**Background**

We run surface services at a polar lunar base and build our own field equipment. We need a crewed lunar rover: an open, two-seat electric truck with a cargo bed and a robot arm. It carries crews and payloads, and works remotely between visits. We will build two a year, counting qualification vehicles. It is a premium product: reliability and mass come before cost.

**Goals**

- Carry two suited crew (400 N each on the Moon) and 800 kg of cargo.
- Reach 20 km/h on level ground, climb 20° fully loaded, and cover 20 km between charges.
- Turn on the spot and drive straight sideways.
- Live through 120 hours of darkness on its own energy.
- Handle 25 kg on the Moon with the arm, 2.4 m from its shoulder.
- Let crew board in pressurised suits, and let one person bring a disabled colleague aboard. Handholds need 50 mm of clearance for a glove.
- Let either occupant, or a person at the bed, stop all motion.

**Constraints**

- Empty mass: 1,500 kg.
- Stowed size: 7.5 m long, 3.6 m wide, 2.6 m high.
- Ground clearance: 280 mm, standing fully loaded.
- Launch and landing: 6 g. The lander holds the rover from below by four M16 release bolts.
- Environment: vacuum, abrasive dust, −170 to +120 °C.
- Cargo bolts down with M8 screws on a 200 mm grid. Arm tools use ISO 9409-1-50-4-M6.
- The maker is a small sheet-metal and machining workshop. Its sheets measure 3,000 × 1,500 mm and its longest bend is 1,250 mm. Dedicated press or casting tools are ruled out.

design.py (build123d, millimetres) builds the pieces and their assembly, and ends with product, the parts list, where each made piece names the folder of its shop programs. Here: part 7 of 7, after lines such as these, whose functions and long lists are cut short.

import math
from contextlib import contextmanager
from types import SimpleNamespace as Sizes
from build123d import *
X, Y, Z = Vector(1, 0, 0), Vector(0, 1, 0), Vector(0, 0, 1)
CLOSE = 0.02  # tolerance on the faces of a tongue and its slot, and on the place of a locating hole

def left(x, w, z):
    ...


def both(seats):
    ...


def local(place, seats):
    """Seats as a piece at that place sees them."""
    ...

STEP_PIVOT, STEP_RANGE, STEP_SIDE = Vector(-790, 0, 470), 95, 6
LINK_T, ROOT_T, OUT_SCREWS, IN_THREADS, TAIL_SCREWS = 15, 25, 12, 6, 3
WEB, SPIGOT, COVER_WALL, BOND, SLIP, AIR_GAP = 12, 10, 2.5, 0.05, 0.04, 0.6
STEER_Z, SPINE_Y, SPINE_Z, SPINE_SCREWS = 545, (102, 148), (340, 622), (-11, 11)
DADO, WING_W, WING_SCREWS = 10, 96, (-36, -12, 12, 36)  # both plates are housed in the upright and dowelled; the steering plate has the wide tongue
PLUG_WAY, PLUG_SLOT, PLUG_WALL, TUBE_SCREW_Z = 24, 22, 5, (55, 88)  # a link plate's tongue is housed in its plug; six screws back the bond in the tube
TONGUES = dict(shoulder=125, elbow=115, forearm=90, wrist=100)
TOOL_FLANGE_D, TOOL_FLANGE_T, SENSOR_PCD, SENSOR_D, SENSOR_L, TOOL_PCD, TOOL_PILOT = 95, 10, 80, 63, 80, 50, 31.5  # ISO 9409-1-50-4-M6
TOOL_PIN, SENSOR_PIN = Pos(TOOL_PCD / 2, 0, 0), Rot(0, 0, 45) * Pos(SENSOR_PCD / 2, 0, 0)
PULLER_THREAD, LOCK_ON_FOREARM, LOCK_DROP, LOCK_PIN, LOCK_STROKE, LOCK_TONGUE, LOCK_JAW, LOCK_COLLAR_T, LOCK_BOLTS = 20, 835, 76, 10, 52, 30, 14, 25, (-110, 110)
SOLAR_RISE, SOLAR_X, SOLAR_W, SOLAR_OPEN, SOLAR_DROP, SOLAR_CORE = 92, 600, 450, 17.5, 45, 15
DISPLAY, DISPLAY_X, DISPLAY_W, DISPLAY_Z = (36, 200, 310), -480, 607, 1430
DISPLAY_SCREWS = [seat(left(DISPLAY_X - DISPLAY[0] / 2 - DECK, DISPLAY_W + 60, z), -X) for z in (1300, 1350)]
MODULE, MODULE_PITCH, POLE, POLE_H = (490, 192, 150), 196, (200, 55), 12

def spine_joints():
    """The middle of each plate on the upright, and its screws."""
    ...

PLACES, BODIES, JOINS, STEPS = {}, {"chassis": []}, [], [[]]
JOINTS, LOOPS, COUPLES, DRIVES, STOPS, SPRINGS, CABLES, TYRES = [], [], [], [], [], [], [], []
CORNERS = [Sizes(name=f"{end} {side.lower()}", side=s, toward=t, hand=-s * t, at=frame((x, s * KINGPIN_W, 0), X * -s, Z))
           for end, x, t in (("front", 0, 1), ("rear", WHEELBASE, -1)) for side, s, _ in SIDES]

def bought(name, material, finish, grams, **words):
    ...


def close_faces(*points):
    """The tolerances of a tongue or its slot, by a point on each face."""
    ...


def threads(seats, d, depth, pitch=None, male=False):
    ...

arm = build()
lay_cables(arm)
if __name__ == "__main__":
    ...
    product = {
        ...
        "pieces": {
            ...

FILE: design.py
            "Cell module": bought("lithium NCMA cell module 24 V 120 Ah with foil heater, protection and thermistor", "aluminium", "blue paint", 19400, threads=threads([Pos(POLE[0], s * POLE[1], MODULE[2] + POLE_H) for s in (-1, 1)], 8, 16)),
            "Display": bought("sealed crew display 24 V 15 W", "aluminium", "dark grey paint", 2400, threads=threads(both(local(Pos(left(DISPLAY_X, DISPLAY_W, DISPLAY_Z)), DISPLAY_SCREWS)), 5, 16)),
            "Antenna": bought("UHF whip antenna, M8 base", "aluminium", "white paint", 120, threads=threads([Rot(180, 0, 0)], 8, 18)),
            "Stop button": bought("emergency stop button 22 mm, 40 mm head, twist release, 2 NC", "pa6", "red plastic", 55, threads=threads([Pos(0, 0, -0.5)], 22, 12.5, 1.5, True)),
            "Stop button ring": bought("fixing ring M22 x 1.5", "pa6", "black plastic", 2, threads=threads([Pos(0, 0, 6)], 22, 6, 1.5)),
            "Marker lamp": bought("push-in LED marker lamp 24 V 0.5 W", "PC", "#cfe6ff plastic", 12),
            "Joystick": bought("sealed force-sensing hand controller 24 V, CAN", "aluminium", "black plastic", 900),
            "Lap belt": bought("adjustable lap belt 1000 to 1500 with buckle and end fittings", "webbing", "dark grey plastic", 550),
            "Winch": bought("electric rescue winch 48 V 300 W", "steel", "dark grey paint", 9000),
            "Solar laminate": bought("solar cell laminate 620 x 560, 48 V 130 W", "glass", "#16224a plastic", 700),
            "Light bar": bought("LED light bar 24 V 60 W", "aluminium", "#e6f4ff plastic", 1100),
            "Lamp": bought("LED work lamp 24 V 8 W", "aluminium", "#e6f4ff plastic", 150),
            "Radar": bought("imaging radar 24 V 12 W", "aluminium", "#30333a plastic", 800),
            "Laser scanner": bought("laser scanner 24 V 10 W", "aluminium", "white paint", 500),
            "Camera mast": bought("stereo camera head 24 V 8 W, Ethernet", "aluminium", "dark grey paint", 1400),
            "Tool camera": bought("arm camera 24 V 3 W, Ethernet", "aluminium", "grey paint", 250),
            "Contactor": bought("sealed two-pole DC contactor 200 A, coil 12 V 2 W", "aluminium", "black plastic", 430),
            "Fuse": bought("fuse 100 A 150 V DC in its holder", "aluminium", "black plastic", 180),
            "Joint bus converter": bought("isolated DC converter 120 V to 48 V, 2400 W", "aluminium", "aluminium", 2200),
            "House converter": bought("isolated DC converter 120 V to 24 V, 1000 W", "aluminium", "aluminium", 1900),
            "Solar regulator": bought("isolated solar charge regulator 500 W, 120 V out", "aluminium", "aluminium", 1100),
            "Radio": bought("UHF and S-band radio 24 V 25 W", "aluminium", "aluminium", 1000),
            "Perception computer": bought("perception computer 24 V 60 W", "aluminium", "aluminium", 3000),
            "Evaporator": bought("loop heat pipe 200 W with thermal control valve and service valve, evaporator end", "aluminium", "aluminium", 690),
            "Flat heat pipe": bought("flat ammonia heat pipe 30 x 8, 1120 long, 150 W", "aluminium", "aluminium", 480),
            "Gap pad": bought("insulating thermal gap pad 84 x 40, 2.5 free, 6 W/m K", "silicone", "grey rubber", 25),
            "Box heater": bought("foil heater 24 V 30 W, 120 x 100, with thermostat (closes at 0 C) and thermal fuse", "silicone", "orange plastic", 45),
            "Inertial unit": bought("inertial measurement unit 24 V 6 W", "aluminium", "aluminium", 750),
            "Button screw M4x10": {"bought": "ISO7380 M4x10"},
            "Button screw M5x8": {"bought": "ISO7380 M5x8"},
            "Button screw M5x10": {"bought": "ISO7380 M5x10"},
            "Button screw M5x12": {"bought": "ISO7380 M5x12"},
            "Button screw M5x16": {"bought": "ISO7380 M5x16"},
            "Button screw M6x10": {"bought": "ISO7380 M6x10"},
            "Button screw M6x16": {"bought": "ISO7380 M6x16"},
            "Button screw M8x12": {"bought": "ISO7380 M8x12"},
            "Button screw M8x16": {"bought": "ISO7380 M8x16"},
            "Button screw M8x20": {"bought": "ISO7380 M8x20"},
            "Button screw M8x25": {"bought": "ISO7380 M8x25"},
            "Button screw M8x30": {"bought": "ISO7380 M8x30"},
            "Button screw M8x35": {"bought": "ISO7380 M8x35"},
            "Button screw M8x40": {"bought": "ISO7380 M8x40"},
            "Button screw M10x25": {"bought": "ISO7380 M10x25"},
            "Cap screw M3x16": {"bought": "ISO4762 M3x16"},
            "Cap screw M3x25": {"bought": "ISO4762 M3x25"},
            "Cap screw M4x10": {"bought": "ISO4762 M4x10"},
            "Cap screw M4x16": {"bought": "ISO4762 M4x16"},
            "Cap screw M4x30": {"bought": "ISO4762 M4x30"},
            "Cap screw M4x40": {"bought": "ISO4762 M4x40"},
            "Cap screw M5x12": {"bought": "ISO4762 M5x12"},
            "Cap screw M5x16": {"bought": "ISO4762 M5x16"},
            "Cap screw M5x20": {"bought": "ISO4762 M5x20"},
            "Cap screw M5x30": {"bought": "ISO4762 M5x30"},
            "Cap screw M5x35": {"bought": "ISO4762 M5x35"},
            "Cap screw M5x40": {"bought": "ISO4762 M5x40"},
            "Cap screw M5x55": {"bought": "ISO4762 M5x55"},
            "Cap screw M6x16": {"bought": "ISO4762 M6x16"},
            "Cap screw M6x20": {"bought": "ISO4762 M6x20"},
            "Cap screw M6x25": {"bought": "ISO4762 M6x25"},
            "Cap screw M6x40": {"bought": "ISO4762 M6x40"},
            "Cap screw M6x90": {"bought": "ISO4762 M6x90"},
            "Cap screw M8x16": {"bought": "ISO4762 M8x16"},
            "Cap screw M8x20": {"bought": "ISO4762 M8x20"},
            "Cap screw M8x25": {"bought": "ISO4762 M8x25"},
            "Cap screw M8x30": {"bought": "ISO4762 M8x30"},
            "Cap screw M8x35": {"bought": "ISO4762 M8x35"},
            "Cap screw M8x40": {"bought": "ISO4762 M8x40"},
            "Cap screw M8x45": {"bought": "ISO4762 M8x45"},
        },
        "bodies": BODIES,
        "joins": JOINS,
        "joints": JOINTS,
        "loops": LOOPS,
        "couples": COUPLES,
        "stops": STOPS,
        "springs": SPRINGS,
        "drives": DRIVES,
        "tools": [{"on": "Latch head-1", "at": arm.tool.position, "payload_kg": 25}],  # rated on the Moon
        "carries": [{"on": ["Battery hatch-1", "Rear deck-1"], "newtons": 1300}, {"on": ["Seat-1", "Seat-2"], "newtons": 800}],  # 800 kg of cargo and two suited crew, on the Moon
        "rolls": {"along": -X, "wheels": TYRES},
        # 120 V: two strings of five modules, each through its 100 A fuse, its contactor and its own plug to the warm box (13 mm leads, 2 x 16 mm2). Both poles float; the frame carries no current.
        #   No other net shares their minus: converters and regulator are isolated, and monitors, distributor and inverters reach the CAN through isolated transceivers, each with an isolated 5 V converter; only their 4.7 Mohm bleeds for static charge cross the barrier.
        #   Each monitor reads all five modules' voltages and thermistors, and switches their five heaters, which lie in series.
        #   Always live, through 10 A fuses on the power distributor: the house converter and the solar regulator (4 A).
        #   Behind two drive contactors in series, through 25 A fuses: the four wheel inverters (17 A each from the supply) and the joint bus converter (20 A).
        # 48 V, 50 A: the joint bus converter, through the joint fuse board: 10 A to each steering driver, to the winch and to the arm, 5 A to step and solar panel (6 mm leads: 2 x 1.5 mm2, 2 x 0.5 mm2 for the heaters, and CAN).
        #   A driver gives its motor 9 A at peak and draws under 4 A for it at these speeds; the vehicle computer keeps the arm's six under 10 A together.
        # 24 V, 40 A: the house converter, through the house fuse board: computers, inertial units, radio, lamps, launch lock, panel lock, heaters, camera mast and tool, each on its own fuse.
        #   A full bridge on that board runs each lock's pin out and back.
        #   Radars, scanners and displays hang on the perception computer's protected ports, and the joystick on the vehicle computer's.
        # 12 V, 0.8 A: a module on each 120 V board, to its gates and to the coils of its contactors.
        # Wheel motors: each inverter drives its motor (33 A a phase for 240 N m, 66 A at peak, 2 kW at most) and its 120 V brake and reads its resolver over one 12 mm lead along the upper wishbone.
        # Steering, step, solar panel and arm: the driver under each cover feeds the motor and the 48 V brake and reads both magnet rings; the arm's are chained through the hollow shafts.
        # Two 5 mm leads with 24 V and Ethernet lie beside that chain: one to the camera mast, one to coupler, tool camera and force sensor.
        # The four stop buttons lie in one ring, with two channels, each in series with the coil of one drive contactor. They cut the wheels' 120 V and the 48 V converter, the spring brakes close, and 24 V stays on.
        #   Only launch lock, panel lock and tool lose their 24 V too: it passes two relays in series on the house fuse board, whose coils hang on the 48 V.
        #   The power distributor closes the contactors only after a reset from a display, and after it has charged the links through 12 ohm.
        # Heat: each inverter lies on a heat block; two flat heat pipes gather the warm box's floor to two loop heat pipes, whose lines are welded in place beside the front pillars and then charged.
        #   At night their valves shut, and a blanketed box loses about 40 W against its 60 W of heaters; the warm box's two hang on the 24 V, each with its own thermostat.
        #   Each joint driver has an 8 W heater with thermostat and cut-out on its own board, fed from the 24 V (4 A for all twelve), which stays on when the drives are off; no chip need run for it.
        #   On G10 spacers and titanium screws a driver loses about 5 W at -30 C. A night of 120 hours takes 21.6 of the 28.8 kWh. The warm drivers then heat the gears by current in the windings before they move.
        "cables": CABLES,
        "tolerances": {
            "together": [["Shoulder plate", "Shoulder foot"], ["Wrist plate", "Wrist foot"]],  # their dowel holes are reamed through the foot, with the screws tight
            "Tool flange": {"datums": [[TOOL_FLANGE_D / 2 - 2, 0, TOOL_FLANGE_T], [0, 0, TOOL_FLANGE_T / 2]], "features": [{"at": list((SENSOR_PIN * Pos(0, 0, TOOL_FLANGE_T / 2)).position), "position": CLOSE}]},
            **{name: close_faces(*((0, s * (t + SLIP) / 2, PLUG_SLOT / 2) for s in (-1, 1))) for name, t in (("Tube plug", ROOT_T), ("End plug", LINK_T))},
            **{name: close_faces((x, 0, 0), (x, 0, z)) for name, x, z in (
                ("Upper arm root", TONGUES["shoulder"], ROOT_T), ("Forearm root", TONGUES["forearm"], ROOT_T), ("Elbow plate", TONGUES["elbow"], -LINK_T), ("Pitch plate", TONGUES["wrist"], -LINK_T),
                ("Steering plate", SPINE_Y[0], -LINK_T), ("Kingpin plate", SPINE_Y[0], -LINK_T))},
            "Upright": close_faces(*((0, SPINE_Y[0] + DADO / 2, z + s * (LINK_T + SLIP) / 2) for z, _ in spine_joints() for s in (-1, 1))),
        },
        "order": STEPS[0],
        "show": [
            {"move": {"launch lock": LOCK_STROKE, "step": 25, "solar panel": 10}, "seconds": 0.3},
            {"move": {"step": 50, "solar panel": 20, "shoulder": 10}, "seconds": 0.3},
            {"move": {"step": STEP_RANGE, "solar panel": 45, "turret": -90}, "seconds": 0.8},
            {"move": {"turret": -120, "shoulder": 70}, "seconds": 0.7},
            {"move": {"step": 0, "shoulder": 40, "elbow": 70, "wrist pitch": -20, "wrist yaw": -30, "wrist roll": 90}, "seconds": 1},
            {"move": {"turret": -40, "shoulder": 70, "elbow": 45, "wrist pitch": 0, "wrist yaw": 0, "wrist roll": 0, "solar panel": -SOLAR_OPEN}, "seconds": 1},
            {"move": {"panel lock": -LOCK_STROKE}, "seconds": 0.2},
            {"light": True, "seconds": 0.2},
            {"move": {"roll": 1500}, "seconds": 1.1},
            {"move": {f"{c.name} steering": -50 * c.hand for c in CORNERS}, "seconds": 0.9},
        ],
        "spec": {"grams": 1500000, "volts": 120},
    }
